**AC servo motor with two flying leads, 80 mm flange**

**Who needs it**
- We sell drives to builders of packaging and assembly machines. They want a matching motor that starts and stops fast.
- Yearly volume: 12,000.

**Performance**
- 2.94 N m continuously at stall and 7.1 N m peak.
- 5000 rpm, both ways, with 860 W at the shaft at that speed.
- Rotor inertia at most 1.3 kg cm².
- Cogging under 3% of stall torque.
- 392 N radially at the middle of the shaft end, and 147 N of thrust toward the motor.
- No fan, gearing or brake.

**Must fit**
- Machine: 80 mm square flange, 70 h7 pilot 3 mm high, four M6 screws on a 90 mm circle.
- Shaft: plain, 16 h6, ending 35 mm before the mounting face, at least 25 mm usable.
- Drive: 230 V class, 10 A amplitude continuous, 25 A peak.
- Feedback: 2000 lines, index and three commutation signals as RS-422 pairs; 5 V, 0.25 A at most.
- Leads: 1 m long, with round plastic connectors. Power has 9 ways: U, V, W on 1, 2, 3 and earth on 5. Feedback has 28 ways: signals on 9 to 20, 5 V on 22, common on 23, shield on 28.

**Size and mass**
- At most 120 mm behind the mounting face.
- Nothing but the leads more than 60 mm from the shaft's axis.
- At most 3 kg with leads.

**Environment**
- Air up to 40 °C; mounted on an aluminium plate of 300 x 300 x 12 mm.
- Housing to IP65. The shaft passage may stay open, but customers must be able to add a standard lip seal.

**Handling and service**
- People lift motors by their leads, so either lead must carry the motor's weight.
- A damaged lead is changed on the machine, from outside, without disturbing the encoder.

# The design

**What the numbers ask for**

The drive sets the least torque constant: 2.94 N m from 10 A is 0.294 N m/A. With hot magnets 7.1 N m from 25 A asks for more, as the iron then saturates, and the motor has 0.327. At 5000 rpm (524 rad/s) the line voltage peaks at 0.327 x 2/3 x 1.73 x 524 = 198 V. A rectified 230 V supply gives 325 V, which leaves room for resistance and inductance. At that speed 860 W needs only 1.64 N m, so stall sets the copper's heat.

The bearing centres come to lie 10 and 87 mm behind the mounting face. The radial load acts 21.25 mm in front of it, so the front bearing carries 392 x 108.25/77 = 551 N and the rear one 159 N.

**How much stator fits between four M6 screws**

The mounting screws sit 45 mm from the axis, and their heads and a key need a radius of 6 mm. The housing therefore becomes a cross, whose reliefs come within 39 mm of the axis. A 76 mm stator would leave a 1 mm wall there; a nominal 74 mm leaves 2 mm.

With a 43 mm bore and a 50 mm stack, stall torque needs a shear of 2.94/(2π x 0.0215² x 0.05) = 20 kPa at the bore. Neodymium magnets can give that with a potted winding. Ferrite has about a third of the flux, so its stack would be about 150 mm, longer than the whole space.

A 48 mm bore could use a shorter stack, but inertia at equal torque rises with the square of the radius. It would reach about 1.5 kg cm², and the slots would lose 2.5 mm of depth. The 43 mm bore gives magnets 0.42, core 0.49, balance rings 0.12 and shaft 0.17. With the small parts that is about 1.25 kg cm².

**A winding that no needle could lay**

Twelve teeth and eight poles give short end turns. Each tooth takes 30 turns of 0.95 mm wire. A slot holds 2 x 30 x 0.71 = 43 mm² of copper in about 92 mm², a fill of 46%. The slot's mouth is 2 mm, and a winding nozzle with a 0.5 mm wall round 1.05 mm of enamelled wire is already wider.

So the yoke is slit behind each slot up to a thin hinge. The glued pack opens into a chain, is wound with its teeth free, and closes round a mandrel. The sheets are 0.5 mm M400-50A. At 100 per motor, or 1.2 million a year, they come from a progressive die.

Glass-filled PBT insulators and polyester film keep wire from iron. A ring board joins four coils in series for each phase, and the phases in star. A moulded guide funnels the coil ends into it. Filled epoxy then carries the end turns' heat to the frame.

**Housing: a tube between two castings**

A single cast cup would need draft. One degree over 67 mm is 1.2 mm, too much beside a 2 mm wall. The frame is instead a length of 6063 extrusion, bored through. A380 die castings close its ends; their seats and faces are turned, and they are milled all round. Four M4 x 80 screws clamp the three together, with 7 mm of thread in the flange.

The stator is shrunk into the frame with 0 to 0.12 mm of interference. Aluminium outgrows steel when hot, so a 3 mm pin also keys the pack. With cold magnets 25 A give about 8.2 N m, which puts 8.2/0.0365 = 225 N on it, or 32 MPa in shear.

**A light rotor that reverses without play**

Sixteen crowned magnets sit in two rows. Twelve teeth and eight poles cog every 15°, so the rows are offset by 7.5° to cancel the main ripple. At top speed a 7.2 g magnet pulls with 0.0072 x 0.019 x 524² = 38 N; adhesive and a glass-fibre wrap hold it. The running gap over the wrap is 0.3 mm.

The core's bore is pressed on a C45 shaft with 0.007 to 0.041 mm of interference. A tab in a keyway sets the row offset and backs up the grip. Even 8.2 N m stresses the 16 mm end to only 8.2/(π/16 x 0.016³) = 10 MPa.

**Which bearing holds the rotor**

The encoder's gap is 0.5 mm, so the rear bearing, a 6002, locates the rotor close to the disc. It is bonded in its seat behind a circlip. The front 6004 slides, and a wave washer presses it rearward with 95 N. Frame and shaft can then grow differently without moving the disc. An O-ring in the front seat stops the outer ring from creeping.

**Encoder and its zero**

A glass disc carries 2000 lines, the index and three commutation tracks of four periods. It is bonded to an aluminium hub, whose pin runs in a keyway in line with the core's. The moulded PPS carrier has slots for its screws, so it turns 2° each way to trim the commutation angle. The board plugs onto the LED's leads, so nothing is soldered near the glass.

**Leads that come off from outside**

Glands with soldered leads would seal well, but changing a lead would mean opening the motor. Here each lead ends in a keyed plug that goes down through a window in the housing. A PBT cover with two screws closes over it.

The cover bears on hard feet, which squeeze a 1.5 mm foam gasket to 1 mm. A brass sleeve crimped into the jacket is trapped in the cover, to keep pull, push and twist off the plug. The power cores are 0.75 mm² for 7.1 A effective, or 9 A steady in one core at standstill, with contacts rated 13 A. Earth has its own terminal in the frame.

**Order of building, and service**

1. Press the pin and earth terminal into the frame.
2. Wind the stator, fit guide and ring board, solder, shrink into the frame and pot.
3. Press rings and cores on the shaft; bond and wrap the magnets, and balance the rotor.
4. Fit the bearings, and guide the rotor in from behind.
5. Close the front and tighten the tie screws.
6. Plug in the power lead and cover it.
7. Fit and trim the encoder, close its cover, and add the feedback lead.

A lead change takes two screws, and for power also the earth screw. The encoder's cover stays on.

**Check against the brief**

- Stall torque: to be tested. It takes 9 A, at which copper loses 1.5 x 9² x 0.40 = 49 W cold. The winding is estimated at 90 to 114 °C on the given plate, and the film's limit is 130 °C. The estimate is a mean: at standstill one phase can carry the full 9 A and make 32 W of the 49 W. Its coils' heat must be worked out before release; past 130 °C, film and insulators need a higher class. The drive's full 10 A could bring it to 136 °C. A poorer mount needs a lower overload setting in the drive, as there is no thermal switch. A setting left too high could burn the film and start a fire, so the drive's preset for this motor is what one without a plate can bear, to be found before release in a heat run at stall and at 5000 rpm. It is raised only on a mount that cools as well as the given one, and to 9 A at most. Those 9 A are for stall: at 130 °C the copper then loses 70 W of the 82 W that the given plate may carry off, and at 5000 rpm the iron adds more than the 12 W left. So before release the drive's limit must also be made to fall with speed, as found in a heat run on that plate.
- Peak torque: to be tested. A 45 mm stack would give only 6.9 N m with magnets at 110 °C. For the 50 mm stack the estimate is 6.9 x 50/45 = 7.7 N m.
- 5000 rpm and 860 W: voltage suffices; heat to be tested.
- Inertia: met, about 1.25 kg cm² of the 1.3 allowed.
- Cogging: to be tested.
- No fan, gearing or brake: met; without current the shaft turns freely.
- Shaft loads: met for strength, with 16 MPa of nominal bending in the shaft at most; even four times that at a notch is far below the 250 MPa or so that C45 bears in rotating bending. Life is to be tested. With full load and thrust at a constant 5000 rpm, the rear bearing lasts only about 7000 h, as it carries 147 + 95 = 242 N of thrust. The buyer must still say what life is needed; more takes a larger rear bearing. Beyond the washer's 95 N, an outward pull is held by that bearing's press fit alone.
- Flange, pilot, shaft, leads and pins: met; pilot and shaft are drawn at 69.98 and 15.995 mm, the leads at 1 m, and 27.5 mm of shaft is usable, where 25 is asked. The boss round the shaft, 34 mm across, stands 4 mm beyond the pilot, and the buyer has yet to confirm that the machine leaves room for it.
- Feedback: lines and signals met. The board's line drivers are not drawn yet; they must be chosen and their current added up before the RS-422 pairs and the 0.25 A can be tested.
- Size: met, 114 mm of 120 behind the face and 54 mm of 60 from the axis at the power cover's top corners. The flange corners, at 52.5 mm, also pass.
- Mass: met, 2.75 kg of 3: stator 1.1, rotor with bearings 0.8, housing 0.55, leads and small parts 0.3.
- IP65: to be tested. O-rings are squeezed 22% and foam 33%. The connectors are rated lower.
- Lip seal: it fits, with an empty seat for 20 x 30 x 5 mm. At 5000 rpm the lip runs at 0.01 x 524 = 5.2 m/s, so the shaft under it must be hardened to about 55 HRC, which the model does not ask for yet.
- Lifting by a lead, 27 N: to be tested.
- Lead change: met. The power header is potted with the winding, so a broken header costs a stator.
- 12,000 a year: the tooling suits it; not costed.

design.py (build123d, millimetres) builds the pieces and their assembly, and ends with product, the parts list, where each made piece names the folder of its shop programs. Its other words: bodies: what moves as one, the first standing still; joins: how the copies of a body hold; joints: a tree, each at 0 in the pose drawn; cables: drawn only; order: each copy with the way it comes from, and how far; show: about six seconds of the product at work; stands: false if it is held, hung or bolted down; mounted: what a wall, door or bench holds; in_place: wound, tied or threaded where it sits; carries: the load of its use; yearly: how many are made in a year; spec: the ratings, loads, sizes and flows of such a product; drives: what moves each axis; tools: tool points with their payload; tolerances: datums, sizes and fits that matter, by piece. Part 1 of 3:

FILE: design.py
"""Low-inertia AC servo motor: 80 mm flange, 2.94 N m at stall, 5000 rpm, 2000-line encoder, two 1 m leads.

Pieces are drawn with z along the shaft, pointing rearward, and y up.
Sizes that end in _AT are depths behind the mounting face.
"""
import math
from functools import cache

from build123d import *


# ---- Mounting face: pilot 70 h7 and four M6 holes on a 90 circle
FLANGE = 80
HALF = FLANGE / 2
CORNER_D = 105
PLATE_T = 8
PILOT_D, PILOT_H = 70, 3
BOLT_CIRCLE, BOLT_D = 90, 6.6
BOLT_XY = BOLT_CIRCLE / 2 * math.cos(math.radians(45))
BOSS_D, BOSS_H = 34, 7
SEAL_D, SEAL_DEPTH = 30, 5  # empty seat for a lip seal 20 x 30 x 5
PASSAGE_D = 23
EDGE = 0.3
LEAD_IN = 0.5

# ---- Housing: a cross whose corners are relieved round the mounting screws
RELIEF_R, LOBE_R = 6, 3.5
ARM = BOLT_XY - RELIEF_R
FRAME_AT, BRACKET_AT, SEAT_AT, COVER_AT, END_AT = 17, 84, 90, 94, 114
FRAME_L, BRACKET_L, COVER_L = BRACKET_AT - FRAME_AT, COVER_AT - BRACKET_AT, END_AT - COVER_AT
LOBE_T = SEAT_AT - BRACKET_AT
ROUND_D, PAD_W = 75.4, 36
EAR_T, COVER_WALL, COVER_EDGE_R = 5, 2.5, 1.5
DRAFT, CORE_DRAFT, CAST_R = 1, 2, 1
FRAME_BORE, LAND_D, LAND_L = 74, 73.2, 1.2  # the stator stops in the rounded corner behind the land
COVER_BORE, COVER_ROOM_D = 70, 69.2
SPIGOT_L, SPIGOT_PLAY, SPIGOT_BORE = 4, 0.03, 69.6
CORD, GROOVE_FROM, GROOVE_W, GROOVE_DEPTH = 1, 1.2, 1.5, 0.78  # O-ring grooves
TIE_X, TIE_Y, TIE_HOLE, TIE_L = 22, 35, 4.5, 80  # M4 tie screws
TIE_HOLES = [(sx * TIE_X, sy * TIE_Y) for sx in (1, -1) for sy in (1, -1)]
IDLE_HOLES = [(y, x) for x, y in TIE_HOLES]  # they even out the walls
COVER_HOLES = [(sx * 35.2, sy * 21) for sx in (1, -1) for sy in (1, -1)]
RIB_T = 2.5
LOBE_CORE, LOBE_CORE_D, FLANGE_CORE_AT, BRACKET_CORE_Z = (36.4, 16.2), 3.4, 4.5, 3.5  # they thin out the cast lobes
FLANGE_RIBS, FLANGE_RIB_AT, FLANGE_FLOOR_AT, FRONT_HUB_D = 8, 14.5, 1.5, 49.4
BRACKET_RIBS, BRACKET_RIB_Z, BRACKET_FLOOR_Z, REAR_HUB_D = (0, 45, 135, 180, 225, 315), 5.5, 7, 38.6
REAR_RELIEF_D, REAR_PASSAGE_D = 27, 21  # the passage admits a press sleeve to the inner ring, and centres the encoder
SCREW_BOSS_D, ENCODER_BOSS_Z = 7, 3
LABEL, LABEL_R = (44, 30, 0.2), 2

# thread: (pitch, tap drill, clearance hole); tapped: (thread depth, drilled depth)
METRIC = {2.5: (0.45, 2.05, 2.9), 3: (0.5, 2.5, 3.4), 4: (0.7, 3.3, 4.5)}
TIE_TAPPED, OUTLET_TAPPED, SHAFT_TAPPED = (9, 12), (4.8, 5.6), (6.5, 8)

# ---- Bearings (bore, outside, width) and preload
FRONT_BEARING, FRONT_BEARING_AT = (20, 42, 12), 4
REAR_BEARING, REAR_BEARING_AT = (15, 32, 9), 82.5
FRONT_SEAT_D, REAR_SEAT_D = 42.01, 32.02  # H7 and G7: the front ring slides, the rear one is bonded and locates the rotor
CREEP_CORD, CREEP_GROOVE_D, CREEP_GROOVE_W = 1.5, 44.5, 2  # an O-ring keeps the front ring from creeping when its seat is hot
CREEP_AT = FRONT_BEARING_AT + FRONT_BEARING[2] / 2
CIRCLIP_T, CIRCLIP_GROOVE_D, CIRCLIP_GROOVE_W, CIRCLIP_EDGE = 1.2, 33.7, 1.3, 2.75  # DIN 472 for a 32 bore, which asks an edge of 2.6
CIRCLIP_PLAY = 0.05
CIRCLIP_AT = REAR_BEARING_AT - CIRCLIP_T - CIRCLIP_PLAY
REAR_HUB_Z = CIRCLIP_AT - CIRCLIP_EDGE - BRACKET_AT
SHIM = (30, 41.8, 0.5)
WAVE = (34.8, 41.6, 0.46)
WAVE_FREE, WAVE_GAP, WAVE_PRESS, WAVES = 3.05, 2, 0.2, 4
SHIM_AT = FRONT_BEARING_AT - WAVE_GAP - SHIM[2]

# ---- Stator: 12 teeth, 30 turns on each
TEETH, STACK, STACK_AT, SHEET_T = 12, 50, 24, 0.5
SHEETS = round(STACK / SHEET_T)
STACK_MID, STACK_END = STACK_AT + STACK / 2, STACK_AT + STACK
STATOR_D, STATOR_BORE = FRAME_BORE + 0.1, 43
TOOTH_W, SHOE_R, YOKE_R, SLOT_FLOOR, SLOT_MOUTH, SLOT_CORNER_R = 6, 22.4, 32.9, 33.6, 2, 0.5
HALF_PITCH = 180 / TEETH
HINGE_R, HINGE_HOLE, SLIT = 36.25, 0.6, 0.02  # the yoke is slit behind each slot, up to a thin hinge at the rim
STATOR_PIN, STATOR_PIN_HOLE, STATOR_PIN_AT = (3, 4), 2.98, 65  # under the label; a key that guides the stator in, and takes the torque should a hot frame lose its grip
NOTCH_W, NOTCH_DEPTH = 3.2, 1.25  # for that pin, and for the stacking fixture
LINER_T, LINER_LIP, LINER_PROUD = 0.25, 2.7, 2.4  # lips and overhang keep the wire over 2 mm from the iron
SADDLE_H, SADDLE_R, SADDLE_WALL = 3.4, 1.2, 1.2
CHEEK_T, INNER_CHEEK, OUTER_CHEEK = 0.9, (9.6, 7), (11, 7.7)  # (wide, high)
WIRE, WIRE_PITCH, LAYER_STEP = 0.95, 1.05, 0.91  # the bare wire is drawn; its enamel fills the pitch
TURN_R, TRAVERSE = 1.8, (-0.5, 0.7)  # the first corner of an end turn takes this much of the step to the next column
FIRST_COLUMN, FIRST_LAYER, FIRST_LEVEL = SHOE_R + LINER_T + WIRE_PITCH / 2, TOOTH_W / 2 + LINER_T + WIRE_PITCH / 2, SADDLE_H + WIRE_PITCH / 2
LAYERS = ((0, 17), (8.5, 17), (1.5, 14), (8.5, 12))  # (column where it starts, passes through the slots); each lies in the grooves of the one below
GUIDE_D, GUIDE_BORE, GUIDE_T, FUNNEL = 68.2, 43.4, 1, (2.6, 1.2)
GUIDE_LUGS, GUIDE_LUG = 3, (6.2, 2.5)
GATE_ROOM = 0.7  # for the vestige of a moulding's gate, which stands 0.5 proud at most
GUIDE_FLAT = GUIDE_D / 2 - GATE_ROOM
GUIDE_AT = STACK_END + OUTER_CHEEK[1]
PEG_D, PEG_PLAY, RING_PEG_R, RING_PEG_ANGLES = 2, 0.04, 31.5, (0, 210)
BOARD_T = 1.6
RING_BOARD_D, RING_BOARD_BORE, RING_BOARD_AT = 68, 44, GUIDE_AT + GUIDE_T
COIL_HOLE, COIL_END_AT = 1.25, RING_BOARD_AT + BOARD_T + 0.8
RESIN_D, RESIN_COVER, RESIN_STEP_D = 68.6, 0.5, 51.2

# ---- Rotor: 8 poles in two offset rows, but for the shaft's end
SHAFT_D, SHAFT_L, TIP_CHAMFER, CENTRE_D = 16, 35, 0.8, 2.8  # plain shaft end 16 h6
SHOULDER_AT = -BOSS_H - 0.5  # a hub that is pushed home runs clear of the seal boss
COLLAR_D, CORE_BORE, CORE_FIT, NECK_D, BEARING_FIT = 25, 22, 0.04, 19, 0.005  # core seat r6, bearing seats k5
KEYWAY_W, KEYWAY_FLOOR, KEYWAY_AT, TAB_W, TAB_H = 4, 9.6, STACK_AT - 0.5, 3.9, 1.2
STUB_D, STUB_END_AT, STUB_PLAY = 8, 101.5, 0.01
STUB_KEYWAY_W, STUB_KEYWAY_FLOOR, STUB_KEYWAY_AT = 2.05, 2.8, 99  # in line with the core's keyway: it clocks the code disc to the magnets
SHOULDER_R, RELIEF_W, RELIEF_DEPTH = 0.4, 1, 0.25
POLES, ROW_OFFSET = 8, 7.5
CORE_D, KEY_W, KEY_H, KEY_R = 35, 0.8, 0.7, 0.25
MAGNET_T, MAGNET_EDGE, MAGNET_SPAN, GLUE = 3.5, 1.4, 42, 0.03
SLEEVE_D = 42.4
BALANCE_D, BALANCE_BORE, BALANCE_T, BALANCE_HOLE, BALANCE_R = 41, 21.99, 3, 3, 15.75

# ---- Encoder
HUB_D, HUB_SEAT_L, HUB_FLANGE_D, HUB_FLANGE_T, HUB_FLOOR = 12, 6, 18, 6, 2.5
DISC_D, DISC_BORE, DISC_FLAT, DISC_T, DISC_AT = 34, 10, 4.5, 1, STUB_END_AT + 1
HUB_PIN, HUB_PIN_HOLE, HUB_PIN_AT = (2, 6), 1.98, DISC_AT - HUB_FLANGE_T / 2  # 1.5 diameters from both faces of the hub's flange
TRACK_R, TRACK_W, TRACK_PITCH, LINES_W = 14.3, 0.4, 0.5, 0.6  # all five tracks lie within 1.3 of the middle of a 3.1 die and a 3.8 lens
SENSOR, DISC_GAP = (5, 5, 0.9), 0.5
ENCODER_BOARD_AT = DISC_AT + DISC_T + DISC_GAP + SENSOR[2]
ENCODER_SEAT_D, BODY_BORE, BODY_T, BODY_RIM_H = 65, 17, 1.8, 3.8
BODY_D = ENCODER_SEAT_D - 2 * GATE_ROOM
BODY_PILOT_D, BODY_PILOT_L, CRUSH_RIBS, CRUSH_R, CRUSH = 20.7, 1.5, 6, 0.5, 0.02
ENCODER_R, SLOT_SWING, WASHER = 25.5, 2, (3.2, 7, 0.5)  # the swing trims the commutation angle
POST_D, POST_HOLE, POST_XY = 4.4, 1.9, 18  # wide pilots, for tapping screws in glass-filled PPS
POSTS = [(sx * POST_XY, sy * POST_XY) for sx in (1, -1) for sy in (1, -1)]
BODY_PEGS = [(POST_XY, -9), (-POST_XY, -9)]
ENCODER_BOARD_D, ENCODER_BOARD_W, ENCODER_BOARD_BORE, BOARD_HOLE = 64, 44, 12, 2.4
LED_D, LED_L, LED_FLANGE, LED_PITCH, LED_WIRE = 4.7, 3.4, (5.5, 0.4), 2.54, 0.45  # JEDEC TO-18
LED_Z, LED_CUP_D, LED_LEAD_R, LED_COMB_H = 3.4, 5.6, 20.5, 9.2
LED_SOCKET_D, LED_HOLE = 1.3, 1.35

# ---- Keyed plugs, which go down through windows in the housing into right-angle sockets on the boards
# socket: (wide, thick, high); plug: (wide, thick, corner radius); x: off the middle; tail: (across, long); tails: on the board
HEADER_PITCH, BLADE_PITCH = 1.27, 3.5
BLADE, BLADE_R, BLADE_STAGGER = (0.8, 3.9, 4.4), 30, 1.6  # (thick, high, long); the middle blade is turned over, which staggers the tails
FORK, FORK_TOP = (2, 2.4), -2.5  # the plug's contacts lie deep in their cavities
POWER_PAIR = dict(socket=(12.4, 5.8, 6.2), plug=(11.2, 4.2, 2), x=-0.65, tail=(BLADE[0], 1.4), tails=[(BLADE_PITCH * (k - 1), BLADE_R + BLADE_STAGGER * (-1) ** k) for k in range(3)])
ENCODER_PAIR = dict(socket=(14, 5.5, 5.6), plug=(11.2, 3.4, 0.5), x=0, tail=(0.4, 2.4), tails=[(HEADER_PITCH * (3.5 - k // 2), 28.2 + HEADER_PITCH * (k % 2)) for k in range(16)])
SIGNALS = [*[f"{channel}_{pole}" for channel in "ABZUVW" for pole in "PN"], "+5V", "GND", "SHIELD"]  # the feedback lead's cores, in the order of its connector's pins
ENCODER_PINOUT = ["SHIELD", *reversed(SIGNALS)]  # the socket's pads; the first is a spare, whose way in the plug stays empty
SOCKET_R, SOCKET_FLOOR, PLUG_H, PLUG_KEY = 27, 1, 0.8, (1.75, 0.8, 0.5)
PHASE_HOLE, SIGNAL_HOLE = 1.4, 0.65
POWER_WAY_AT = RING_BOARD_AT + BOARD_T + POWER_PAIR["socket"][1] / 2
FEEDBACK_WAY_AT = ENCODER_BOARD_AT - ENCODER_PAIR["socket"][1] / 2
POWER_WAY, FEEDBACK_WAY, FEEDBACK_WINDOW = (12, 4.8), (15, 5), (12.8, 4.4)  # in bracket, cover and gasket

# ---- Cable outlets; heights are above the frame's top
GASKET_T, GASKET_GAP, OUTLET_WALL, OUTLET_RIB = 1.5, 1, 1.6, 1
FOOT_R, FOOT_PLAY = 2.3, 0.2  # the outlets are screwed down on hard feet, which set the foam's squeeze
OUTLET_W, OUTLET_SCREW_X, OUTLET_SEAT_H, NOTCH_R = 28.4, 10.6, 4, 2.7
POWER_AT, POWER_L, POWER_H, POWER_SCREW_AT = 72, 19, 13, 87
POWER_KNEE_H, POWER_KNEE_W, POWER_TOP_W = 7.5, 26, 21.6
POWER_D, POWER_EXIT_H, POWER_GROMMET = 7.5, 5.9, (9.2, 10.8)  # grommet: (waist, lips)
FEEDBACK_AT, FEEDBACK_L, FEEDBACK_H, FEEDBACK_SCREW_AT = 91.3, 19, 11.7, 106.5
FEEDBACK_D, FEEDBACK_EXIT_H, FEEDBACK_EXIT_AT, FEEDBACK_GROMMET = 6.5, 5.1, 97.8, (7.9, 9.5)
GROMMET_LIP, GROMMET_PRESS, JACKET_PRESS = 1, 0.1, 0.2
CRIMP_L, CRIMP_WALL, CRIMP_BITE, CRIMP_FLANGE_T, CRIMP_PLAY = 4, 0.5, 0.4, 0.8, 0.15
CRIMP_Z = -OUTLET_WALL - GROMMET_LIP  # from the outside of the wall
JACKET_END = CRIMP_Z - CRIMP_L - 1  # the jacket swells behind the crimp
EARTH_X, EARTH_AT, EARTH_D, EARTH_H, EARTH_SHANK, EARTH_FIT = 9.1, 76.6, 4.8, 6.2, (3, 3.4), 0.05  # a pillar terminal under the power outlet
EARTH_WIRE_H, EARTH_WIRE_HOLE, EARTH_TAPPED, FERRULE = 2.4, 1.6, (3.8, 4.6), (1.5, 6)
PHASE_WIRE, SIGNAL_WIRE = 1.6, 0.8  # 0.75 and 0.08 mm2

# ---- Round plastic connectors (CPC shells 13 and 17), z from the cable clamp toward the mating face
POWER_PLUG = dict(cable=POWER_D, clamp=23, shell=21.5, shell_l=56, thread=19, barrel=20, ridge=23.4, collar=25.3, barrel_l=23, rows=(3, 3, 3), pitch=(3.9, 3.9), pin=1.6, used=(0, 1, 2, 4))
SIGNAL_PLUG = dict(cable=FEEDBACK_D, clamp=22, shell=26.5, shell_l=38, thread=23.8, barrel=27, ridge=31, collar=31, barrel_l=17, rows=(3, 4, 5, 4, 5, 4, 3), pitch=(3.2, 2.8), pin=1, used=(*range(8, 20), 21, 22, 27))
CLAMP_L, SHELL_THREAD_L, COLLAR_T = 7, 7, 1.5
CAVITY_REAR, INSERT_T, CAVITY_FRONT, EARTH_LEAD = 6, 5, 2.5, 1.5  # each pin lies in a cavity of its own, and the earth pin makes first

UP = (Align.CENTER, Align.CENTER, Align.MIN)
DOWN = (Align.CENTER, Align.CENTER, Align.MAX)


def polar(radius, angle):
    return radius * math.cos(math.radians(angle)), radius * math.sin(math.radians(angle))


def turned(point, angle):
    (c, s), (x, y) = polar(1, angle), point
    return x * c - y * s, x * s + y * c


def slope(angle):
    return math.tan(math.radians(angle))


def rounded_outline(corners):
    """A polygon of (x, y, corner radius)."""
    with BuildSketch() as outline:
        Polygon(*[c[:2] for c in corners], align=None)
        for x, y, radius in corners:
            if radius:
                fillet(outline.vertices().sort_by_distance((x, y, 0))[0], radius)
    return outline.sketch


def half_section(points, radii=None):
    """A closed outline of (radius, z) to revolve about z; radii rounds the corners that it lists by number."""
    with BuildSketch() as outline:
        with BuildLine():
            Polyline(*points, close=True)
        make_face()
        for index, radius in (radii or {}).items():
            fillet(outline.vertices().sort_by_distance((*points[index], 0))[0], radius)
    return Plane.XZ * outline.sketch


def drilled(d, depth):
    """Half section of a blind hole along -z, with the drill's point."""
    return [(d / 2, -depth), (0, -depth - d / 2 / slope(59))]


@cache
def tapped_hole(size, depths):
    thread, depth = depths
    core = METRIC[size][1]
    with BuildPart() as hole:
        revolve(half_section([(0, 0), (size / 2, 0), (size / 2, -thread), (core / 2, -thread), *drilled(core, depth)]), Axis.Z)
    return hole.part


def on_top(z):
    """The housing's top face at z: its x is the piece's, and its y points forward."""
    return Plane((0, HALF, z), x_dir=(1, 0, 0), z_dir=(0, 1, 0))


# ======================================================================== housing
def cross_outline(grow=0):
    with BuildSketch() as outline:
        Rectangle(FLANGE + 2 * grow, 2 * (ARM + grow))
        Rectangle(2 * (ARM + grow), FLANGE + 2 * grow)
        corners = outline.vertices().sort_by_distance((0, 0, 0))
        fillet(corners[:4], RELIEF_R - grow)
        fillet([v for v in outline.vertices() if min(abs(v.X), abs(v.Y)) > ARM + grow - 0.01 and max(abs(v.X), abs(v.Y)) > HALF + grow - 0.01], LOBE_R + grow)
    return outline.sketch


def round_outline(pad_top=HALF):
    """The round rear of the motor, with the pad for the feedback outlet."""
    with BuildSketch() as outline:
        Circle(ROUND_D / 2)
        Rectangle(PAD_W, pad_top, align=(Align.CENTER, Align.MIN))
        fillet(outline.vertices().group_by(Axis.Y)[-1], 2)
    return outline.sketch


def spigot_profile(bore, z, way):
    """The outside of a spigot that enters a bore, from its root at z to its tip, with the O-ring groove and a lead-in."""
    r, root = (bore - SPIGOT_PLAY) / 2, bore / 2 - GROOVE_DEPTH
    steps = [(r, 0), (r, GROOVE_FROM), (root, GROOVE_FROM), (root, GROOVE_FROM + GROOVE_W), (r, GROOVE_FROM + GROOVE_W), (r, SPIGOT_L - LEAD_IN), (r - EDGE, SPIGOT_L)]
    return [(x, z + way * h) for x, h in steps]


def lobe_cores(holes):
    """Two slots in each side lobe, each from one of the holes toward the middle of the side."""
    with BuildSketch() as slots:
        for x, y in holes:
            end = Vector(math.copysign(LOBE_CORE[0], x), math.copysign(LOBE_CORE[1], y))
            with Locations(Pos((end + (x, y)) / 2) * Rot(Z=math.degrees(math.atan2(y - end.Y, x - end.X)))):
                SlotCenterToCenter((end - (x, y)).length, LOBE_CORE_D + 0.4)
    return slots.sketch


@cache
def flange_pockets():
    """What the die cores out of the front flange from behind: a ring for the coil ends, pockets between the ribs, holes in the lobes."""
    mouth, lean = FRAME_AT + SPIGOT_L + 1, slope(CORE_DRAFT)
    hub_end = FRONT_BEARING_AT + FRONT_BEARING[2]
    inner = lambda z: FRONT_HUB_D / 2 + (hub_end - z) * lean
    outer = lambda z: SPIGOT_BORE / 2 - (mouth - 1 - z) * lean
    with BuildPart() as ribs:
        with BuildSketch(Plane.XY.offset(FLANGE_FLOOR_AT - 1)):
            with PolarLocations(FRONT_HUB_D / 2 + 5, FLANGE_RIBS):
                Rectangle(16, RIB_T + 1)
        extrude(amount=FLANGE_RIB_AT - FLANGE_FLOOR_AT + 1, taper=CORE_DRAFT)
    with BuildPart() as pockets:
        revolve(half_section([(inner(mouth), mouth), (inner(FLANGE_FLOOR_AT), FLANGE_FLOOR_AT), (outer(FLANGE_FLOOR_AT), FLANGE_FLOOR_AT), (outer(mouth), mouth)]), Axis.Z)
        add(ribs.part, mode=Mode.SUBTRACT)
        fillet([e for e in pockets.edges() if e.center().Z < FLANGE_RIB_AT - 1], CAST_R)
        with BuildSketch(Plane.XY.offset(FRAME_AT + 1)):
            add(lobe_cores(IDLE_HOLES))
            with Locations(*[(math.copysign(LOBE_CORE[1], x), math.copysign(LOBE_CORE[0], y)) for x, y in TIE_HOLES]):
                Circle(LOBE_CORE_D / 2)
        extrude(amount=FLANGE_CORE_AT - FRAME_AT - 1, taper=CORE_DRAFT)
    return pockets.part


def flange_front_profile():
    """Pilot and seal boss, from the seal seat outward."""
    pilot = PILOT_D / 2 - 0.01
    return [(BOSS_D / 2 - EDGE, -BOSS_H), (BOSS_D / 2, -BOSS_H + EDGE), (BOSS_D / 2, -PILOT_H - 0.6), (BOSS_D / 2 + 0.6, -PILOT_H), (pilot - LEAD_IN, -PILOT_H), (pilot, -PILOT_H + LEAD_IN), (pilot, 0)]


def make_front_flange():
    hub_end, seat, seal_floor = FRONT_BEARING_AT + FRONT_BEARING[2], FRONT_SEAT_D / 2, SEAL_DEPTH - BOSS_H
    with BuildPart() as flange:
        with BuildSketch():
            Rectangle(FLANGE, FLANGE)
            Circle(CORNER_D / 2, mode=Mode.INTERSECT)
            with PolarLocations(BOLT_CIRCLE / 2, 4, 45):
                Circle(BOLT_D / 2, mode=Mode.SUBTRACT)
        extrude(amount=PLATE_T)
        extrude(Pos(Z=PLATE_T) * cross_outline(), amount=FRAME_AT - PLATE_T, dir=(0, 0, 1))
        revolve(half_section([(0, 0), (0, -BOSS_H), *flange_front_profile()]), Axis.Z)
        revolve(half_section([(0, FRAME_AT), *spigot_profile(FRAME_BORE, FRAME_AT, 1), (0, FRAME_AT + SPIGOT_L)]), Axis.Z)
        add(flange_pockets(), mode=Mode.SUBTRACT)
        with Locations((0, 0, hub_end)):
            Cylinder(FRONT_HUB_D / 2 + 2, 10, align=UP, mode=Mode.SUBTRACT)
        # seal seat, shaft passage and bearing seat
        revolve(half_section([(0, -BOSS_H), (SEAL_D / 2 + LEAD_IN, -BOSS_H), (SEAL_D / 2, LEAD_IN - BOSS_H), (SEAL_D / 2, seal_floor), (PASSAGE_D / 2, seal_floor),
                              (PASSAGE_D / 2, SHIM_AT), (seat, SHIM_AT), (seat, hub_end - LEAD_IN), (seat + LEAD_IN, hub_end), (0, hub_end)]), Axis.Z, mode=Mode.SUBTRACT)
        with Locations((0, 0, CREEP_AT)):
            Cylinder(CREEP_GROOVE_D / 2, CREEP_GROOVE_W, mode=Mode.SUBTRACT)
        with Locations(*[(x, y, FRAME_AT) for x, y in TIE_HOLES]):
            add(tapped_hole(4, TIE_TAPPED), mode=Mode.SUBTRACT)
    return flange.part


def frame_bore_profile():
    """From the rear mouth to the front one: stator seat, land, seat of the front spigot."""
    r, stop = FRAME_BORE / 2, STACK_AT - FRAME_AT - 0.2
    return [(r + EDGE, FRAME_L), (r, FRAME_L - 0.8), (r, stop), (LAND_D / 2, stop), (LAND_D / 2, stop - LAND_L), (r, SPIGOT_L + 0.5), (r, 0.8), (r + EDGE, 0)]


def make_frame():
    with BuildPart() as frame:
        with BuildSketch():
            add(cross_outline())
            with Locations(*TIE_HOLES, *IDLE_HOLES):
                Circle(TIE_HOLE / 2, mode=Mode.SUBTRACT)
        extrude(amount=FRAME_L)
        revolve(half_section([(0, FRAME_L), *frame_bore_profile(), (0, 0)]), Axis.Z, mode=Mode.SUBTRACT)
        with Locations(Pos(HALF, 0, STATOR_PIN_AT - FRAME_AT) * Rot(Y=90)):
            Cylinder(STATOR_PIN_HOLE / 2, STATOR_PIN[1], align=DOWN, mode=Mode.SUBTRACT)
        with Locations(on_top(EARTH_AT - FRAME_AT).location * Pos(X=EARTH_X)):
            Cylinder(EARTH_SHANK[0] / 2, 6, align=DOWN, mode=Mode.SUBTRACT)
    return frame.part


ENCODER_HOLES = [(ENCODER_R, 0), (-ENCODER_R, 0)]


@cache
def bracket_pocket():
    """What the die cores out of the rear bracket from the front: a ring with ribs and two screw bosses, and slots in the lobes."""
    mouth, lean = REAR_HUB_Z - 1, slope(CORE_DRAFT)
    inner = lambda z: REAR_HUB_D / 2 + (z - REAR_HUB_Z) * lean
    outer = lambda z: SPIGOT_BORE / 2 - (z + SPIGOT_L) * lean
    floor = Plane.XY.offset(BRACKET_FLOOR_Z)
    with BuildPart() as pocket:
        revolve(half_section([(inner(mouth), mouth), (inner(BRACKET_FLOOR_Z), BRACKET_FLOOR_Z), (outer(BRACKET_FLOOR_Z), BRACKET_FLOOR_Z), (outer(mouth), mouth)], {1: CAST_R, 2: CAST_R}), Axis.Z)
        with BuildSketch(floor):
            with Locations(*[Rot(Z=angle) * Pos(X=(REAR_HUB_D + SPIGOT_BORE) / 4) for angle in BRACKET_RIBS]):
                Rectangle(18, RIB_T)
        extrude(amount=BRACKET_RIB_Z - BRACKET_FLOOR_Z, taper=CORE_DRAFT, mode=Mode.SUBTRACT)
        with BuildSketch(floor):
            with Locations(*ENCODER_HOLES):
                Circle(SCREW_BOSS_D / 2)
        extrude(amount=ENCODER_BOSS_Z - BRACKET_FLOOR_Z, taper=CORE_DRAFT, mode=Mode.SUBTRACT)
        with BuildSketch(Plane.XY.offset(-1)):
            add(lobe_cores(COVER_HOLES))
        extrude(amount=BRACKET_CORE_Z + 1, taper=CORE_DRAFT)
    return pocket.part


def bracket_steps():
    """The room for the tie screws' heads, behind the upper and lower lobes."""
    with BuildPart() as boss:
        extrude(Pos(Z=LOBE_T) * round_outline(HALF + 4), amount=BRACKET_L, dir=(0, 0, 1), taper=DRAFT)
    with BuildPart() as steps:
        with BuildSketch(Plane.XY.offset(LOBE_T)):
            with Locations((0, ARM + 10), (0, -ARM - 10)):
                Rectangle(2 * BOLT_XY, 18)
        extrude(amount=BRACKET_L, taper=-DRAFT)
        add(boss.part, mode=Mode.SUBTRACT)
    return steps.part


def make_rear_bracket():
    hub_end, seat = REAR_HUB_Z, REAR_SEAT_D / 2
    shoulder, tip = REAR_BEARING_AT + REAR_BEARING[2] - BRACKET_AT, BRACKET_L + SPIGOT_L
    with BuildPart() as bracket:
        extrude(cross_outline(), amount=BRACKET_L, dir=(0, 0, 1))
        add(bracket_steps(), mode=Mode.SUBTRACT)
        revolve(half_section([(0, 0), *spigot_profile(FRAME_BORE, 0, -1), (0, -SPIGOT_L)]), Axis.Z)
        revolve(half_section([(ENCODER_SEAT_D / 2, BRACKET_L), *spigot_profile(COVER_BORE, BRACKET_L, 1), (ENCODER_SEAT_D / 2 + EDGE, tip), (ENCODER_SEAT_D / 2, tip - EDGE)]), Axis.Z)
        Cylinder(REAR_HUB_D / 2 + 2, -hub_end, align=DOWN)
        add(bracket_pocket(), mode=Mode.SUBTRACT)
        # bearing seat; its shoulder touches the outer ring only
        revolve(half_section([(0, hub_end), (seat + LEAD_IN, hub_end), (seat, hub_end + LEAD_IN), (seat, shoulder), (REAR_RELIEF_D / 2, shoulder), (REAR_RELIEF_D / 2 - 0.2, shoulder + 0.5),
                              (REAR_PASSAGE_D / 2, shoulder + 0.5), (REAR_PASSAGE_D / 2, BRACKET_L), (0, BRACKET_L)]), Axis.Z, mode=Mode.SUBTRACT)
        with Locations((0, 0, CIRCLIP_AT - BRACKET_AT)):
            Cylinder(CIRCLIP_GROOVE_D / 2, CIRCLIP_GROOVE_W, align=UP, mode=Mode.SUBTRACT)
        with Locations(*TIE_HOLES):
            Cylinder(TIE_HOLE / 2, LOBE_T, align=UP, mode=Mode.SUBTRACT)
        with Locations(*ENCODER_HOLES, *COVER_HOLES):
            Cylinder(3 / 2, BRACKET_L, align=UP, mode=Mode.SUBTRACT)
        with BuildSketch(on_top(POWER_WAY_AT - BRACKET_AT)):
            with Locations((POWER_PAIR["x"], 0)):
                SlotOverall(*POWER_WAY)
        extrude(amount=-7.5, mode=Mode.SUBTRACT)
        with Locations(*[on_top(POWER_SCREW_AT - BRACKET_AT).location * Pos(X=side * OUTLET_SCREW_X) for side in (1, -1)]):
            add(tapped_hole(2.5, OUTLET_TAPPED), mode=Mode.SUBTRACT)
    return bracket.part


@cache
def cover_shell(stock=0):
    """The encoder cover as cast: a drafted cup with two ears, and stock on its pad."""
    floor = COVER_L - COVER_WALL
    with BuildPart() as shell:
        extrude(round_outline(HALF + 0.7), amount=COVER_L, dir=(0, 0, 1), taper=DRAFT)
        fillet(shell.edges().group_by(Axis.Z)[-1], COVER_EDGE_R)
        with BuildSketch():
            RectangleRounded(FLANGE, 2 * ARM, LOBE_R)
        extrude(amount=EAR_T, taper=DRAFT)
        if stock:
            extrude(shell.faces().sort_by(Axis.Z)[0], amount=stock)
        room = [(0, -1), (COVER_ROOM_D / 2, -1), (COVER_ROOM_D / 2 - (floor + 1) * slope(CORE_DRAFT), floor), (0, floor)]
        revolve(half_section(room, {2: 1.5}), Axis.Z, mode=Mode.SUBTRACT)
    return shell.part


def make_encoder_cover():
    r = COVER_BORE / 2
    with BuildPart() as cover:
        add(cover_shell())
        split(bisect_by=on_top(0), keep=Keep.BOTTOM)
        revolve(half_section([(0, 0), (r + EDGE, 0), (r, 0.8), (r, SPIGOT_L + 0.5), (0, SPIGOT_L + 0.5)]), Axis.Z, mode=Mode.SUBTRACT)
        with Locations(*COVER_HOLES):
            Cylinder(METRIC[3][2] / 2, EAR_T, align=UP, mode=Mode.SUBTRACT)
        with BuildSketch(on_top(FEEDBACK_WAY_AT - COVER_AT)):
            SlotOverall(*FEEDBACK_WAY)
        extrude(amount=-7.5, mode=Mode.SUBTRACT)
        with Locations(*[on_top(FEEDBACK_SCREW_AT - COVER_AT).location * Pos(X=side * OUTLET_SCREW_X) for side in (1, -1)]):
            add(tapped_hole(2.5, OUTLET_TAPPED), mode=Mode.SUBTRACT)
    return cover.part


def make_rating_label():
    with BuildPart() as label:
        with BuildSketch():
            RectangleRounded(*LABEL[:2], LABEL_R)
        extrude(amount=LABEL[2])
    return label.part


# ======================================================================== stator
def slot_wall(inset=0):
    """One side of a slot that is centred on +x, so far clear of the iron: the corners at the shoe, at the yoke and at the floor."""
    (cos, sin), side, yoke = polar(1, HALF_PITCH), TOOTH_W / 2 + inset, YOKE_R - inset
    return [turned(corner, -HALF_PITCH) for corner in ((SHOE_R + inset, side), (yoke, side), (yoke, (SLOT_FLOOR - inset - yoke * cos) / sin))]


def both_sides(side):
    return [*side, *[(x, -y, *more) for x, y, *more in reversed(side)]]


def slot_corners():
    """One slot as (x, y, corner radius): from its mouth round the shoe, the tooth and the yoke."""
    shoe_tip = SHOE_R * slope(HALF_PITCH) - SLOT_MOUTH / 2 / polar(1, HALF_PITCH)[0]
    return both_sides([(STATOR_BORE / 2 - 1, -SLOT_MOUTH / 2, 0), (*turned((SHOE_R, shoe_tip), -HALF_PITCH), 0.25), *[(x, y, SLOT_CORNER_R) for x, y in slot_wall()]])


def make_stator_lamination():
    """Twelve hinged segments. The last hinge is cut through, so the stack opens into a chain whose teeth stand free for winding."""
    with BuildPart() as sheet:
        with BuildSketch():
            Circle(STATOR_D / 2)
            Circle(STATOR_BORE / 2, mode=Mode.SUBTRACT)
            with PolarLocations(0, TEETH, HALF_PITCH):
                add(rounded_outline(slot_corners()), mode=Mode.SUBTRACT)
                Rectangle(HINGE_R, SLIT, align=(Align.MIN, Align.CENTER), mode=Mode.SUBTRACT)
            with PolarLocations(HINGE_R, TEETH, HALF_PITCH):
                Circle(HINGE_HOLE / 2, mode=Mode.SUBTRACT)
            with Locations(Rot(Z=-HALF_PITCH) * Pos(X=HINGE_R)):
                Rectangle(2, HINGE_HOLE, align=(Align.MIN, Align.CENTER), mode=Mode.SUBTRACT)
            with Locations((STATOR_D / 2, 0)):
                RectangleRounded(2 * NOTCH_DEPTH, NOTCH_W, KEY_R, mode=Mode.SUBTRACT)
        extrude(amount=SHEET_T)
    return sheet.part


def liner_corners():
    """The middle line of a slot liner, centred on +x; its lips all but shut the slot's mouth."""
    half = LINER_T / 2
    return both_sides([turned((SHOE_R + half, TOOTH_W / 2 + LINER_LIP), -HALF_PITCH), *slot_wall(half)])


def make_slot_liner():
    with BuildPart() as liner:
        with BuildSketch():
            with BuildLine():
                FilletPolyline(*liner_corners(), radius=SLOT_CORNER_R - LINER_T / 2)
                offset(amount=LINER_T / 2, kind=Kind.INTERSECTION)
            make_face()
        extrude(amount=STACK / 2 + LINER_PROUD, both=True)
    return liner.part


@cache
def make_end_insulator():
    """Lies on an end of one tooth, along +x, and is held between the ends of two liners: a cored saddle between two cheeks."""
    side = TOOTH_W / 2
    with BuildPart() as insulator:
        with BuildSketch(Plane.YZ.offset(SHOE_R - 0.3)):
            add(rounded_outline([(-side, 0, 0), (side, 0, 0), (side, SADDLE_H, SADDLE_R), (-side, SADDLE_H, SADDLE_R)]))
        extrude(amount=YOKE_R - SHOE_R + 0.6)
        for middle, (wide, high) in ((SHOE_R - CHEEK_T / 2, INNER_CHEEK), (YOKE_R + CHEEK_T / 2, OUTER_CHEEK)):
            with BuildSketch():
                with Locations((middle, 0)):
                    Rectangle(CHEEK_T, wide)
            extrude(amount=high, taper=0.55)
        with BuildSketch():
            with Locations(((SHOE_R + YOKE_R) / 2, 0)):
                RectangleRounded(YOKE_R - SHOE_R - 0.4, TOOTH_W - 2 * SADDLE_WALL, 0.5)
        extrude(amount=SADDLE_H - SADDLE_WALL, taper=CORE_DRAFT, mode=Mode.SUBTRACT)
    return insulator.part


def coil_passes():
    """Each pass of the wire through a slot, in winding order: (column, layer). They lie on the two sides of the tooth in turn."""
    passes = []
    for layer, (first, count) in enumerate(LAYERS):
        passes += [(first - k // 2 if layer % 2 else math.floor(first + k / 2), layer) for k in range(count)]
    return passes


def coil_spots():
    """Where each pass lies: (outward along the tooth, across it)."""
    return [(FIRST_COLUMN + column * WIRE_PITCH, (-1) ** k * (FIRST_LAYER + layer * LAYER_STEP)) for k, (column, layer) in enumerate(coil_passes())]


def end_turn(layer):
    """How far a layer's turns reach from the middle of the stack, and the radius of their corners."""
    return STACK / 2 + FIRST_LEVEL + layer * WIRE_PITCH, TURN_R + layer * WIRE_PITCH / 2


def coil_bends():
    """The corners of the end turns, as (point, radius, traverse): x across the tooth, y along the stack, z outward.

    The wire moves on to its next column in the corners. It steps up a layer early at the shoe, and late at the yoke.
    """
    layers, spots, bends = [layer for _, layer in coil_passes()], coil_spots(), []
    for k, ((z0, x0), (z1, x1)) in enumerate(zip(spots, spots[1:])):
        reach, radius = end_turn(layers[k] if layers[k + 1] % 2 else layers[k + 1])
        y, first = reach if k % 2 else -reach, max(TRAVERSE[0], min(TRAVERSE[1], z1 - z0))
        bends += [(Vector(x0, y, z0), radius, first), (Vector(x1, y, z0 + first), radius, z1 - z0 - first)]
    return bends


COIL_WAYS = [Vector(0, -1, 0), Vector(-1, 0, 0), Vector(0, 1, 0), Vector(1, 0, 0)]
COIL_ENDS = [Vector(across, COIL_END_AT - STACK_MID, outward) for outward, across in (coil_spots()[0], coil_spots()[-1])]


def make_coil():
    start, end = COIL_ENDS
    with BuildPart() as coil:
        with BuildLine() as path:
            for k, (corner, radius, traverse) in enumerate(coil_bends()):
                before, after = COIL_WAYS[k % 4] * radius, COIL_WAYS[(k + 1) % 4] * radius
                run, start = Line(start, corner - before), corner + after + (0, 0, traverse)
                if abs(traverse) < 0.01:
                    TangentArc(run @ 1, start, tangent=before)
                else:
                    quarter = Helix(4 * abs(traverse), abs(traverse), radius, lefthand=traverse > 0, mode=Mode.PRIVATE)
                    add(Plane(corner - before + after, x_dir=-after, z_dir=(0, 0, traverse)) * quarter)
            Line(start, end)
        with BuildSketch(Plane(COIL_ENDS[0], z_dir=COIL_WAYS[0])):
            Circle(WIRE / 2)
        sweep(path=path.wire(), is_frenet=True)
    return coil.part


def coil_lead_holes():
    """The start and the end of each coil."""
    spots = coil_spots()
    return [(turned(spots[0], 360 / TEETH * k), turned(spots[-1], 360 / TEETH * k)) for k in range(TEETH)]


def socket_tails(pair):
    return [(pair["x"] + x, y) for x, y in pair["tails"]]


COIL_HOLES = [hole for pair in coil_lead_holes() for hole in pair]
PHASE_HOLES, SIGNAL_HOLES = socket_tails(POWER_PAIR), socket_tails(ENCODER_PAIR)
RING_PEGS = [polar(RING_PEG_R, angle) for angle in RING_PEG_ANGLES]


def guide_funnels():
    with BuildPart() as funnels:
        with Locations(*COIL_HOLES):
            Cone(FUNNEL[0] / 2, FUNNEL[1] / 2, GUIDE_T, align=UP)
    return funnels.part


@cache
def make_lead_guide():
    """Lies between the coils and the ring board's joints. Its funnels gather the coil leads, its lugs stand between the outer cheeks, and its pegs hold the board."""
    with BuildPart() as guide:
        with BuildSketch():
            with PolarLocations(GUIDE_D / 2, GUIDE_LUGS, HALF_PITCH):
                Rectangle(4, GUIDE_LUG[0])
            Circle(GUIDE_D / 2, mode=Mode.INTERSECT)
            Circle(GUIDE_D / 2 - CHEEK_T, mode=Mode.SUBTRACT)
        extrude(amount=-GUIDE_LUG[1])
        add(ring(GUIDE_BORE, GUIDE_D, GUIDE_T))
        # a flat sinks the gate, so that the potting plug passes over it
        split(bisect_by=Plane.ZX.offset(GUIDE_FLAT), keep=Keep.BOTTOM)
        add(guide_funnels(), mode=Mode.SUBTRACT)
        with Locations(*[(x, y, GUIDE_T) for x, y in RING_PEGS]):
            Cylinder((PEG_D - PEG_PLAY) / 2, BOARD_T, align=UP)
        chamfer(guide.edges().group_by(Axis.Z)[-1], EDGE)
    return guide.part


def make_ring_board():
    with BuildPart() as board:
        with BuildSketch():
            Circle(RING_BOARD_D / 2)
            Circle(RING_BOARD_BORE / 2, mode=Mode.SUBTRACT)
            for holes, d in ((COIL_HOLES, COIL_HOLE), (PHASE_HOLES, PHASE_HOLE), (RING_PEGS, PEG_D)):
                with Locations(*holes):
                    Circle(d / 2, mode=Mode.SUBTRACT)
        extrude(amount=BOARD_T)
    return board.part


def potting_profile():
    """Cast in the frame, between two plugs that keep the front bearing's hub and both spigots free; z is the depth."""
    bore, r, step, land, seat = STATOR_BORE / 2, RESIN_D / 2, RESIN_STEP_D / 2, LAND_D / 2, FRAME_BORE / 2
    low, front, shelf = STACK_AT - INNER_CHEEK[1] - 0.2, STACK_AT - OUTER_CHEEK[1] - RESIN_COVER, STACK_AT - 0.2 - LAND_L
    rear, end = BRACKET_AT - SPIGOT_L - 0.5, COIL_END_AT + RESIN_COVER
    return [(bore, low), (step - 0.5, low), (step, front), (r, front), (r, shelf), (land, shelf), (land, STACK_AT), (seat, STACK_END), (seat, rear), (r, rear), (r, end), (bore, end)]


def make_potting():
    """The resin round the coil ends, down the slots' mouths and over the ring board; it leads their heat out to the frame."""
    # What soaks in between the wires is left undrawn
    skin, (wide, thick, high) = WIRE / 2 + 0.02, POWER_PAIR["socket"]
    with BuildPart() as winding:
        for layer, start in enumerate((SHOE_R - 0.1, FIRST_COLUMN, FIRST_COLUMN, coil_spots()[-1][0] - WIRE_PITCH / 2)):
            reach, radius = end_turn(layer)
            with BuildSketch(Plane.YZ.offset(start)):
                RectangleRounded(2 * (FIRST_LAYER + layer * LAYER_STEP + skin), 2 * (reach + skin), radius + skin - 0.1)
            extrude(amount=YOKE_R + 0.1 - start)
        with Locations(coil_spots()[0], coil_spots()[-1]):
            Cylinder(WIRE_PITCH / 2 + 0.1, COIL_END_AT - STACK_MID + 0.05, align=UP)
        with Locations(Pos(Z=STACK / 2), Pos(Z=-STACK / 2) * Rot(X=180)):
            add(make_end_insulator())
    middle = Plane.XY.offset(STACK_MID)
    with BuildPart() as resin:
        revolve(half_section(potting_profile()), Axis.Z)
        with BuildSketch(middle):
            Circle(STATOR_D / 2)
            with PolarLocations(SHOE_R, TEETH, HALF_PITCH):
                Rectangle(3, SLOT_MOUTH, mode=Mode.SUBTRACT)
        extrude(amount=STACK / 2, both=True, mode=Mode.SUBTRACT)
        with BuildSketch(middle):
            with PolarLocations(0, TEETH, HALF_PITCH):
                Polygon((SHOE_R / polar(1, HALF_PITCH)[0], 0), *both_sides(slot_wall()), align=None)
        extrude(amount=STACK / 2 + LINER_PROUD, both=True, mode=Mode.SUBTRACT)
        with Locations(middle), PolarLocations(0, TEETH):
            add(winding.part, mode=Mode.SUBTRACT)
        with Locations((0, 0, GUIDE_AT)):
            add(ring(GUIDE_BORE, GUIDE_D, GUIDE_T + BOARD_T), mode=Mode.SUBTRACT)
            add(make_lead_guide(), mode=Mode.SUBTRACT)
        with Locations((POWER_PAIR["x"], SOCKET_R, RING_BOARD_AT + BOARD_T)):
            Box(wide, 2 * high, thick, align=(Align.CENTER, Align.MIN, Align.MIN), mode=Mode.SUBTRACT)
    return resin.part


# ======================================================================== rotor
def shaft_steps():
    """(diameter, from, to) of each step; z = 0 lies in the mounting face."""
    front, core, rear = FRONT_BEARING_AT + FRONT_BEARING[2], STACK_AT - BALANCE_T, REAR_BEARING_AT + REAR_BEARING[2] + 1
    ends = [-SHAFT_L, SHOULDER_AT, front, core, STACK_END + BALANCE_T + 1, REAR_BEARING_AT, rear, STUB_END_AT]
    sizes = [SHAFT_D - 0.005, FRONT_BEARING[0] + BEARING_FIT, COLLAR_D, CORE_BORE + CORE_FIT, NECK_D, REAR_BEARING[0] + BEARING_FIT, STUB_D - STUB_PLAY]
    return list(zip(sizes, ends, ends[1:]))


def shaft_reliefs():
    """(root diameter, from, to) of the groove beside each ground shoulder."""
    _, front, _, core, _, rear, _ = shaft_steps()
    return [(d - 2 * RELIEF_DEPTH, start, start + RELIEF_W) for d, start in ((front[0], front[2] - RELIEF_W), core[:2], rear[:2])]


def shaft_profile(steps):
    """From the front end to the rear one, with a lead-in on each step."""
    points, collar = [], STACK_AT - BALANCE_T
    for d, start, end in steps:
        r, edge = d / 2, EDGE if points else TIP_CHAMFER
        points += [(r - edge, start), (r, start + edge)] if start < collar else [(r, start)]
        points += [(r, end - LEAD_IN), (r - LEAD_IN, end)] if end >= collar else [(r, end)]
    return points


def make_shaft():
    with BuildPart() as shaft:
        centre = [(0, -SHAFT_L + CENTRE_D / 2 / slope(30)), (CENTRE_D / 2, -SHAFT_L)]
        revolve(half_section([*centre, *shaft_profile(shaft_steps()), (0, STUB_END_AT)], {4: SHOULDER_R}), Axis.Z)
        for root, start, end in shaft_reliefs():
            revolve(half_section([(root / 2, start), (COLLAR_D, start), (COLLAR_D, end), (root / 2, end)]), Axis.Z, mode=Mode.SUBTRACT)
        for wide, floor, start, end in ((KEYWAY_W, KEYWAY_FLOOR, KEYWAY_AT, REAR_BEARING_AT), (STUB_KEYWAY_W, STUB_KEYWAY_FLOOR, STUB_KEYWAY_AT, STUB_END_AT)):
            with BuildSketch(Plane.YZ.offset(floor)):
                SlotCenterPoint((0, (start + end) / 2), (0, start), wide)
            extrude(amount=wide, mode=Mode.SUBTRACT)
        with Locations((0, 0, STUB_END_AT)):
            add(tapped_hole(3, SHAFT_TAPPED), mode=Mode.SUBTRACT)
    return shaft.part


def make_rotor_lamination():
    """Its tab, on +x, lies in the shaft's keyway. The poles lie half the row offset beside it, and the rear stack is turned over."""
    with BuildPart() as sheet:
        with BuildSketch():
            Circle(CORE_D / 2)
            with PolarLocations(CORE_D / 2, POLES, 180 / POLES - ROW_OFFSET / 2):
                RectangleRounded(2 * KEY_H, KEY_W, KEY_R)
            Circle(CORE_BORE / 2, mode=Mode.SUBTRACT)
            with Locations((CORE_BORE / 2, 0)):
                RectangleRounded(2 * TAB_H, TAB_W, KEY_R)
        extrude(amount=SHEET_T)
    return sheet.part


def make_magnet():
    seat, half = CORE_D / 2 + GLUE, MAGNET_SPAN / 2
    with BuildPart() as magnet:
        with BuildSketch():
            with BuildLine():
                inner = ThreePointArc(polar(seat, -half), (seat, 0), polar(seat, half))
                crown = ThreePointArc(polar(seat + MAGNET_EDGE, -half), (seat + MAGNET_T, 0), polar(seat + MAGNET_EDGE, half))
                Line(inner @ 0, crown @ 0)
                Line(inner @ 1, crown @ 1)
            make_face()
        extrude(amount=STACK / 2, dir=(0, 0, 1))
    return magnet.part


def ring(bore, outside, height):
    with BuildPart() as part:
        with BuildSketch():
            Circle(outside / 2)
            Circle(bore / 2, mode=Mode.SUBTRACT)
        extrude(amount=height)
    return part.part


def make_magnet_wrap():
    return ring(CORE_D + 2 * (GLUE + MAGNET_T) + 0.02, SLEEVE_D, STACK)


def make_balance_ring():
    with BuildPart() as disc:
        with BuildSketch():
            Circle(BALANCE_D / 2)
            Circle(BALANCE_BORE / 2, mode=Mode.SUBTRACT)
            with PolarLocations(BALANCE_R, POLES):
                Circle(BALANCE_HOLE / 2, mode=Mode.SUBTRACT)
        extrude(amount=BALANCE_T)
    return disc.part


def ball_track(bearing):
    """Pitch radius, ball radius, and the radius of the inner ring's land."""
    bore, outside, _ = bearing
    return (bore + outside) / 4, (outside - bore) * 0.135, bore / 2 + (outside - bore) * 0.16


def make_inner_ring(bearing):
    (bore, _, width), (pitch, ball, land) = bearing, ball_track(bearing)
    with BuildPart() as inner:
        add(ring(bore, 2 * land, width))
        with Locations((0, 0, width / 2)):
            Torus(pitch, ball + 0.02, mode=Mode.SUBTRACT)
    return inner.part


def make_outer_ring(bearing):
    # With its two seals, and the row of balls as one ring in the inner ring's raceway
    (_, outside, width), (pitch, ball, land) = bearing, ball_track(bearing)
    with BuildPart() as outer:
        add(ring(2 * (land + 0.3), outside, width))
        chamfer([e for e in outer.edges().filter_by(GeomType.CIRCLE) if e.radius > pitch], EDGE)
        with Locations((0, 0, width / 2)):
            Cylinder(2 * pitch - land, 0.75 * width, mode=Mode.SUBTRACT)
            Torus(pitch, ball)
    return outer.part

def make_circlip():
    """As it sits in its groove, with its gap on +x."""
    r, eye_r, eye_angle = CIRCLIP_GROOVE_D / 2, 13.9, 22
    eyes = [polar(eye_r, side * eye_angle) for side in (1, -1)]
    with BuildPart() as clip:
        with BuildSketch():
            Circle(r)
            with Locations((0.7, 0)):
                Circle(r - 2.5, mode=Mode.SUBTRACT)
            with Locations(*eyes):
                Circle(2.4)
            Polygon((0, 0), polar(2 * r, -14), polar(2 * r, 14), align=None, mode=Mode.SUBTRACT)
            with Locations(*eyes):
                Circle(1.25, mode=Mode.SUBTRACT)
        extrude(amount=CIRCLIP_T)
    return clip.part


def make_wave_washer():
    # WAVE_FREE high when loose; it is drawn only WAVE_PRESS higher than its gap
    bore, outside, t = WAVE
    swing = (WAVE_GAP + WAVE_PRESS - t) / 2
    with BuildPart() as wave:
        for k in range(13):
            with BuildSketch(Plane.XZ.rotated((0, 0, 360 / WAVES * k / 12))):
                with Locations(((bore + outside) / 4, t / 2 + swing * (1 - math.cos(math.pi * k / 6)))):
                    Rectangle((outside - bore) / 2, t)
        loft()
    with BuildPart() as washer:
        with PolarLocations(0, WAVES):
            add(wave.part)
    return washer.part


# ======================================================================== encoder
def hub_profile():
    """The outside, from the mouth of the bore to the screw's seat; z = 0 bears on the shaft's end."""
    seat, r = DISC_AT - STUB_END_AT, DISC_BORE / 2 - GLUE
    return [(HUB_D / 2 - EDGE, -HUB_SEAT_L), (HUB_D / 2, EDGE - HUB_SEAT_L), (HUB_D / 2, seat - HUB_FLANGE_T), (HUB_FLANGE_D / 2, seat - HUB_FLANGE_T), (HUB_FLANGE_D / 2, seat),
            (r, seat), (r, HUB_FLOOR - EDGE), (r - EDGE, HUB_FLOOR)]


def make_encoder_hub():
    """On +x, its pin runs in the shaft's keyway and its flat clocks the disc."""
    hole = METRIC[3][2] / 2
    with BuildPart() as hub:
        revolve(half_section([*hub_profile(), (hole, HUB_FLOOR), (hole, 0), (STUB_D / 2, 0), (STUB_D / 2, EDGE - HUB_SEAT_L), (STUB_D / 2 + EDGE, -HUB_SEAT_L)]), Axis.Z)
        with Locations((DISC_FLAT - GLUE, 0, DISC_AT - STUB_END_AT)):
            Box(1, DISC_BORE, HUB_FLOOR, align=(Align.MIN, Align.CENTER, Align.MIN), mode=Mode.SUBTRACT)
        with Locations(Pos(Z=HUB_PIN_AT - STUB_END_AT) * Rot(Y=90)):
            Cylinder(HUB_PIN_HOLE / 2, HUB_FLANGE_D, align=UP, mode=Mode.SUBTRACT)
    return hub.part


def make_code_disc():
    """Glass with a chrome pattern. From the inside: three commutation tracks, 120 electrical degrees apart, the 2000 lines and the index.

    It is centred on its lines under a microscope while its glue sets. U switches as a pole passes the teeth of phase U.
    """
    # The 2000 lines are drawn as one band, and the chrome as shallow grooves
    period, lines = 720 / POLES, TRACK_R + TRACK_PITCH
    with BuildPart() as disc:
        Cylinder(DISC_D / 2, DISC_T, align=UP)
        chamfer(disc.edges().filter_by(GeomType.CIRCLE), 0.2)
        with BuildSketch():
            Circle(DISC_BORE / 2)
            split(bisect_by=Plane.YZ.offset(DISC_FLAT), keep=Keep.BOTTOM)
        extrude(amount=DISC_T, mode=Mode.SUBTRACT)
        with BuildSketch(Plane.XY.offset(DISC_T)):
            Circle(lines + LINES_W / 2)
            Circle(lines - LINES_W / 2, mode=Mode.SUBTRACT)
            with Locations((lines + LINES_W, 0)):
                Rectangle(TRACK_W, TRACK_W)
            for phase in range(3):
                for k in range(POLES // 2):
                    SlotArc(CenterArc((0, 0), lines - LINES_W - TRACK_PITCH * phase, period * (k + phase / 3), period / 2, mode=Mode.PRIVATE), TRACK_W)
        extrude(amount=-0.05, mode=Mode.SUBTRACT)
    return disc.part


LED_HOLES = [(LED_PITCH / 2, -LED_LEAD_R), (-LED_PITCH / 2, -LED_LEAD_R)]
LED_TAB = Rot(Z=45) * Pos(X=LED_FLANGE[0] / 2)


def make_encoder_body():
    """Crush ribs on its pilot centre it in the bracket's shaft passage, and two pegs centre the board on it."""
    post_h, r, pilot = ENCODER_BOARD_AT - COVER_AT, BODY_D / 2, BODY_PILOT_D / 2
    with BuildPart() as rib:
        revolve(half_section([(0, 0), (CRUSH_R, 0), (CRUSH_R, EDGE + LEAD_IN - BODY_PILOT_L), (CRUSH_R / 2, EDGE - BODY_PILOT_L), (0, EDGE - BODY_PILOT_L)]), Axis.Z)
    with BuildPart() as body:
        revolve(half_section([(BODY_BORE / 2, -BODY_PILOT_L), (pilot - EDGE, -BODY_PILOT_L), (pilot, EDGE - BODY_PILOT_L), (pilot, 0),
                              (r, 0), (r, BODY_T), (r - 0.2, BODY_RIM_H), (r - 1.4, BODY_RIM_H), (r - 1.6, BODY_T), (BODY_BORE / 2, BODY_T)]), Axis.Z)
        with PolarLocations(REAR_PASSAGE_D / 2 + CRUSH - CRUSH_R, CRUSH_RIBS):
            add(rib.part)
        with BuildSketch():
            for angle in (0, 180):
                SlotArc(CenterArc((0, 0), ENCODER_R, angle - SLOT_SWING, 2 * SLOT_SWING, mode=Mode.PRIVATE), METRIC[3][2])
        extrude(amount=BODY_T, mode=Mode.SUBTRACT)
        with Locations(*[(x, y, BODY_T) for x, y in POSTS]):
            Cone(POST_D / 2 + 0.15, POST_D / 2, post_h - BODY_T, align=UP)
            Cone(POST_HOLE / 2 - 0.08, POST_HOLE / 2 + 0.04, post_h - BODY_T, align=UP, mode=Mode.SUBTRACT)
        with Locations(*[(x, y, BODY_T) for x, y in BODY_PEGS]):
            Cone(PEG_D / 2 + 0.4, PEG_D / 2 + 0.25, post_h - BODY_T, align=UP)
            Cylinder((PEG_D - PEG_PLAY) / 2, post_h - BODY_T + BOARD_T + 1, align=UP)
        chamfer(body.edges().group_by(Axis.Z)[-1], LEAD_IN)
        # the LED's cup, with a ledge for its flange, a notch for its tab and a way out for its leads
        with Locations((0, -TRACK_R, BODY_T)):
            Cone(LED_CUP_D / 2 + 1.3, LED_CUP_D / 2 + 1.2, LED_Z + 2.8 - BODY_T, align=UP)
            Cylinder(LED_D / 2 - 0.6, LED_Z, align=UP, mode=Mode.SUBTRACT)
        with Locations((0, -TRACK_R, LED_Z)):
            Cylinder(LED_CUP_D / 2, LED_L, align=UP, mode=Mode.SUBTRACT)
            with Locations(LED_TAB):
                Box(4, 1.3, LED_L, align=UP, mode=Mode.SUBTRACT)
        with BuildSketch(Plane.XY.offset(BODY_T)):
            with Locations((0, -TRACK_R - 2.5)):
                Rectangle(LED_PITCH + 0.7, 5)
        extrude(amount=5, taper=-1, mode=Mode.SUBTRACT)
        # a comb holds the leads upright under their sockets
        with BuildSketch(Plane.XY.offset(BODY_T)):
            with Locations((0, -LED_LEAD_R - 0.4)):
                Rectangle(LED_PITCH + 3.4, 2.6)
            with Locations(*[(x, y + 0.5) for x, y in LED_HOLES]):
                Rectangle(1, 2, mode=Mode.SUBTRACT)
        extrude(amount=LED_COMB_H - BODY_T, taper=0.55)
    return body.part


def make_led():
    """A TO-18 can with flange, tab and lens; its leads are formed to reach the board."""
    drop, rise = LED_Z - BODY_T - 0.6, ENCODER_BOARD_AT + BOARD_T + 0.8 - COVER_AT - LED_Z
    with BuildPart() as led:
        revolve(half_section([(0, 0), (LED_D / 2, 0), (LED_D / 2, LED_L), (1.9, LED_L), (1.9, LED_L + 1.2), (0, LED_L + 1.2)], {4: 1.1}), Axis.Z)
        with BuildSketch():
            Circle(LED_FLANGE[0] / 2)
            with Locations(LED_TAB):
                Rectangle(2, 1)
        extrude(amount=LED_FLANGE[1])
        for x in (LED_PITCH / 2, -LED_PITCH / 2):
            with BuildLine() as path:
                FilletPolyline((x, 0, 0.2), (x, 0, -drop), (x, TRACK_R - LED_LEAD_R, -drop), (x, TRACK_R - LED_LEAD_R, rise), radius=0.6)
            with BuildSketch(Plane.XY.offset(0.2)):
                with Locations((x, 0)):
                    Circle(LED_WIRE / 2)
            sweep(path=path.wire())
    return led.part


def make_led_socket():
    """A pin receptacle with a funnel: the board plugs onto the LED's leads, and nothing is soldered near the disc. Its collar stands on z = 0."""
    r, grip = LED_SOCKET_D / 2, LED_WIRE / 2
    with BuildPart() as socket:
        revolve(half_section([(grip, -BOARD_T), (r, -BOARD_T), (r, 0), (r + 0.3, 0), (r + 0.3, 0.8), (r + 0.1, 0.8), (grip, 0)]), Axis.Z)
    return socket.part


def make_encoder_board():
    """Its parts stand on the upper side, which faces the disc."""
    with BuildPart() as board:
        with BuildSketch():
            Circle(ENCODER_BOARD_D / 2)
            Rectangle(ENCODER_BOARD_W, ENCODER_BOARD_D + 1, mode=Mode.INTERSECT)
            Circle(ENCODER_BOARD_BORE / 2, mode=Mode.SUBTRACT)
            for holes, d in ((POSTS, BOARD_HOLE), (BODY_PEGS, PEG_D), (LED_HOLES, LED_HOLE), (SIGNAL_HOLES, SIGNAL_HOLE)):
                with Locations(*holes):
                    Circle(d / 2, mode=Mode.SUBTRACT)
        extrude(amount=BOARD_T)
    return board.part


def make_photo_sensor():
    with BuildPart() as chip:
        Box(*SENSOR, align=UP)
    return chip.part
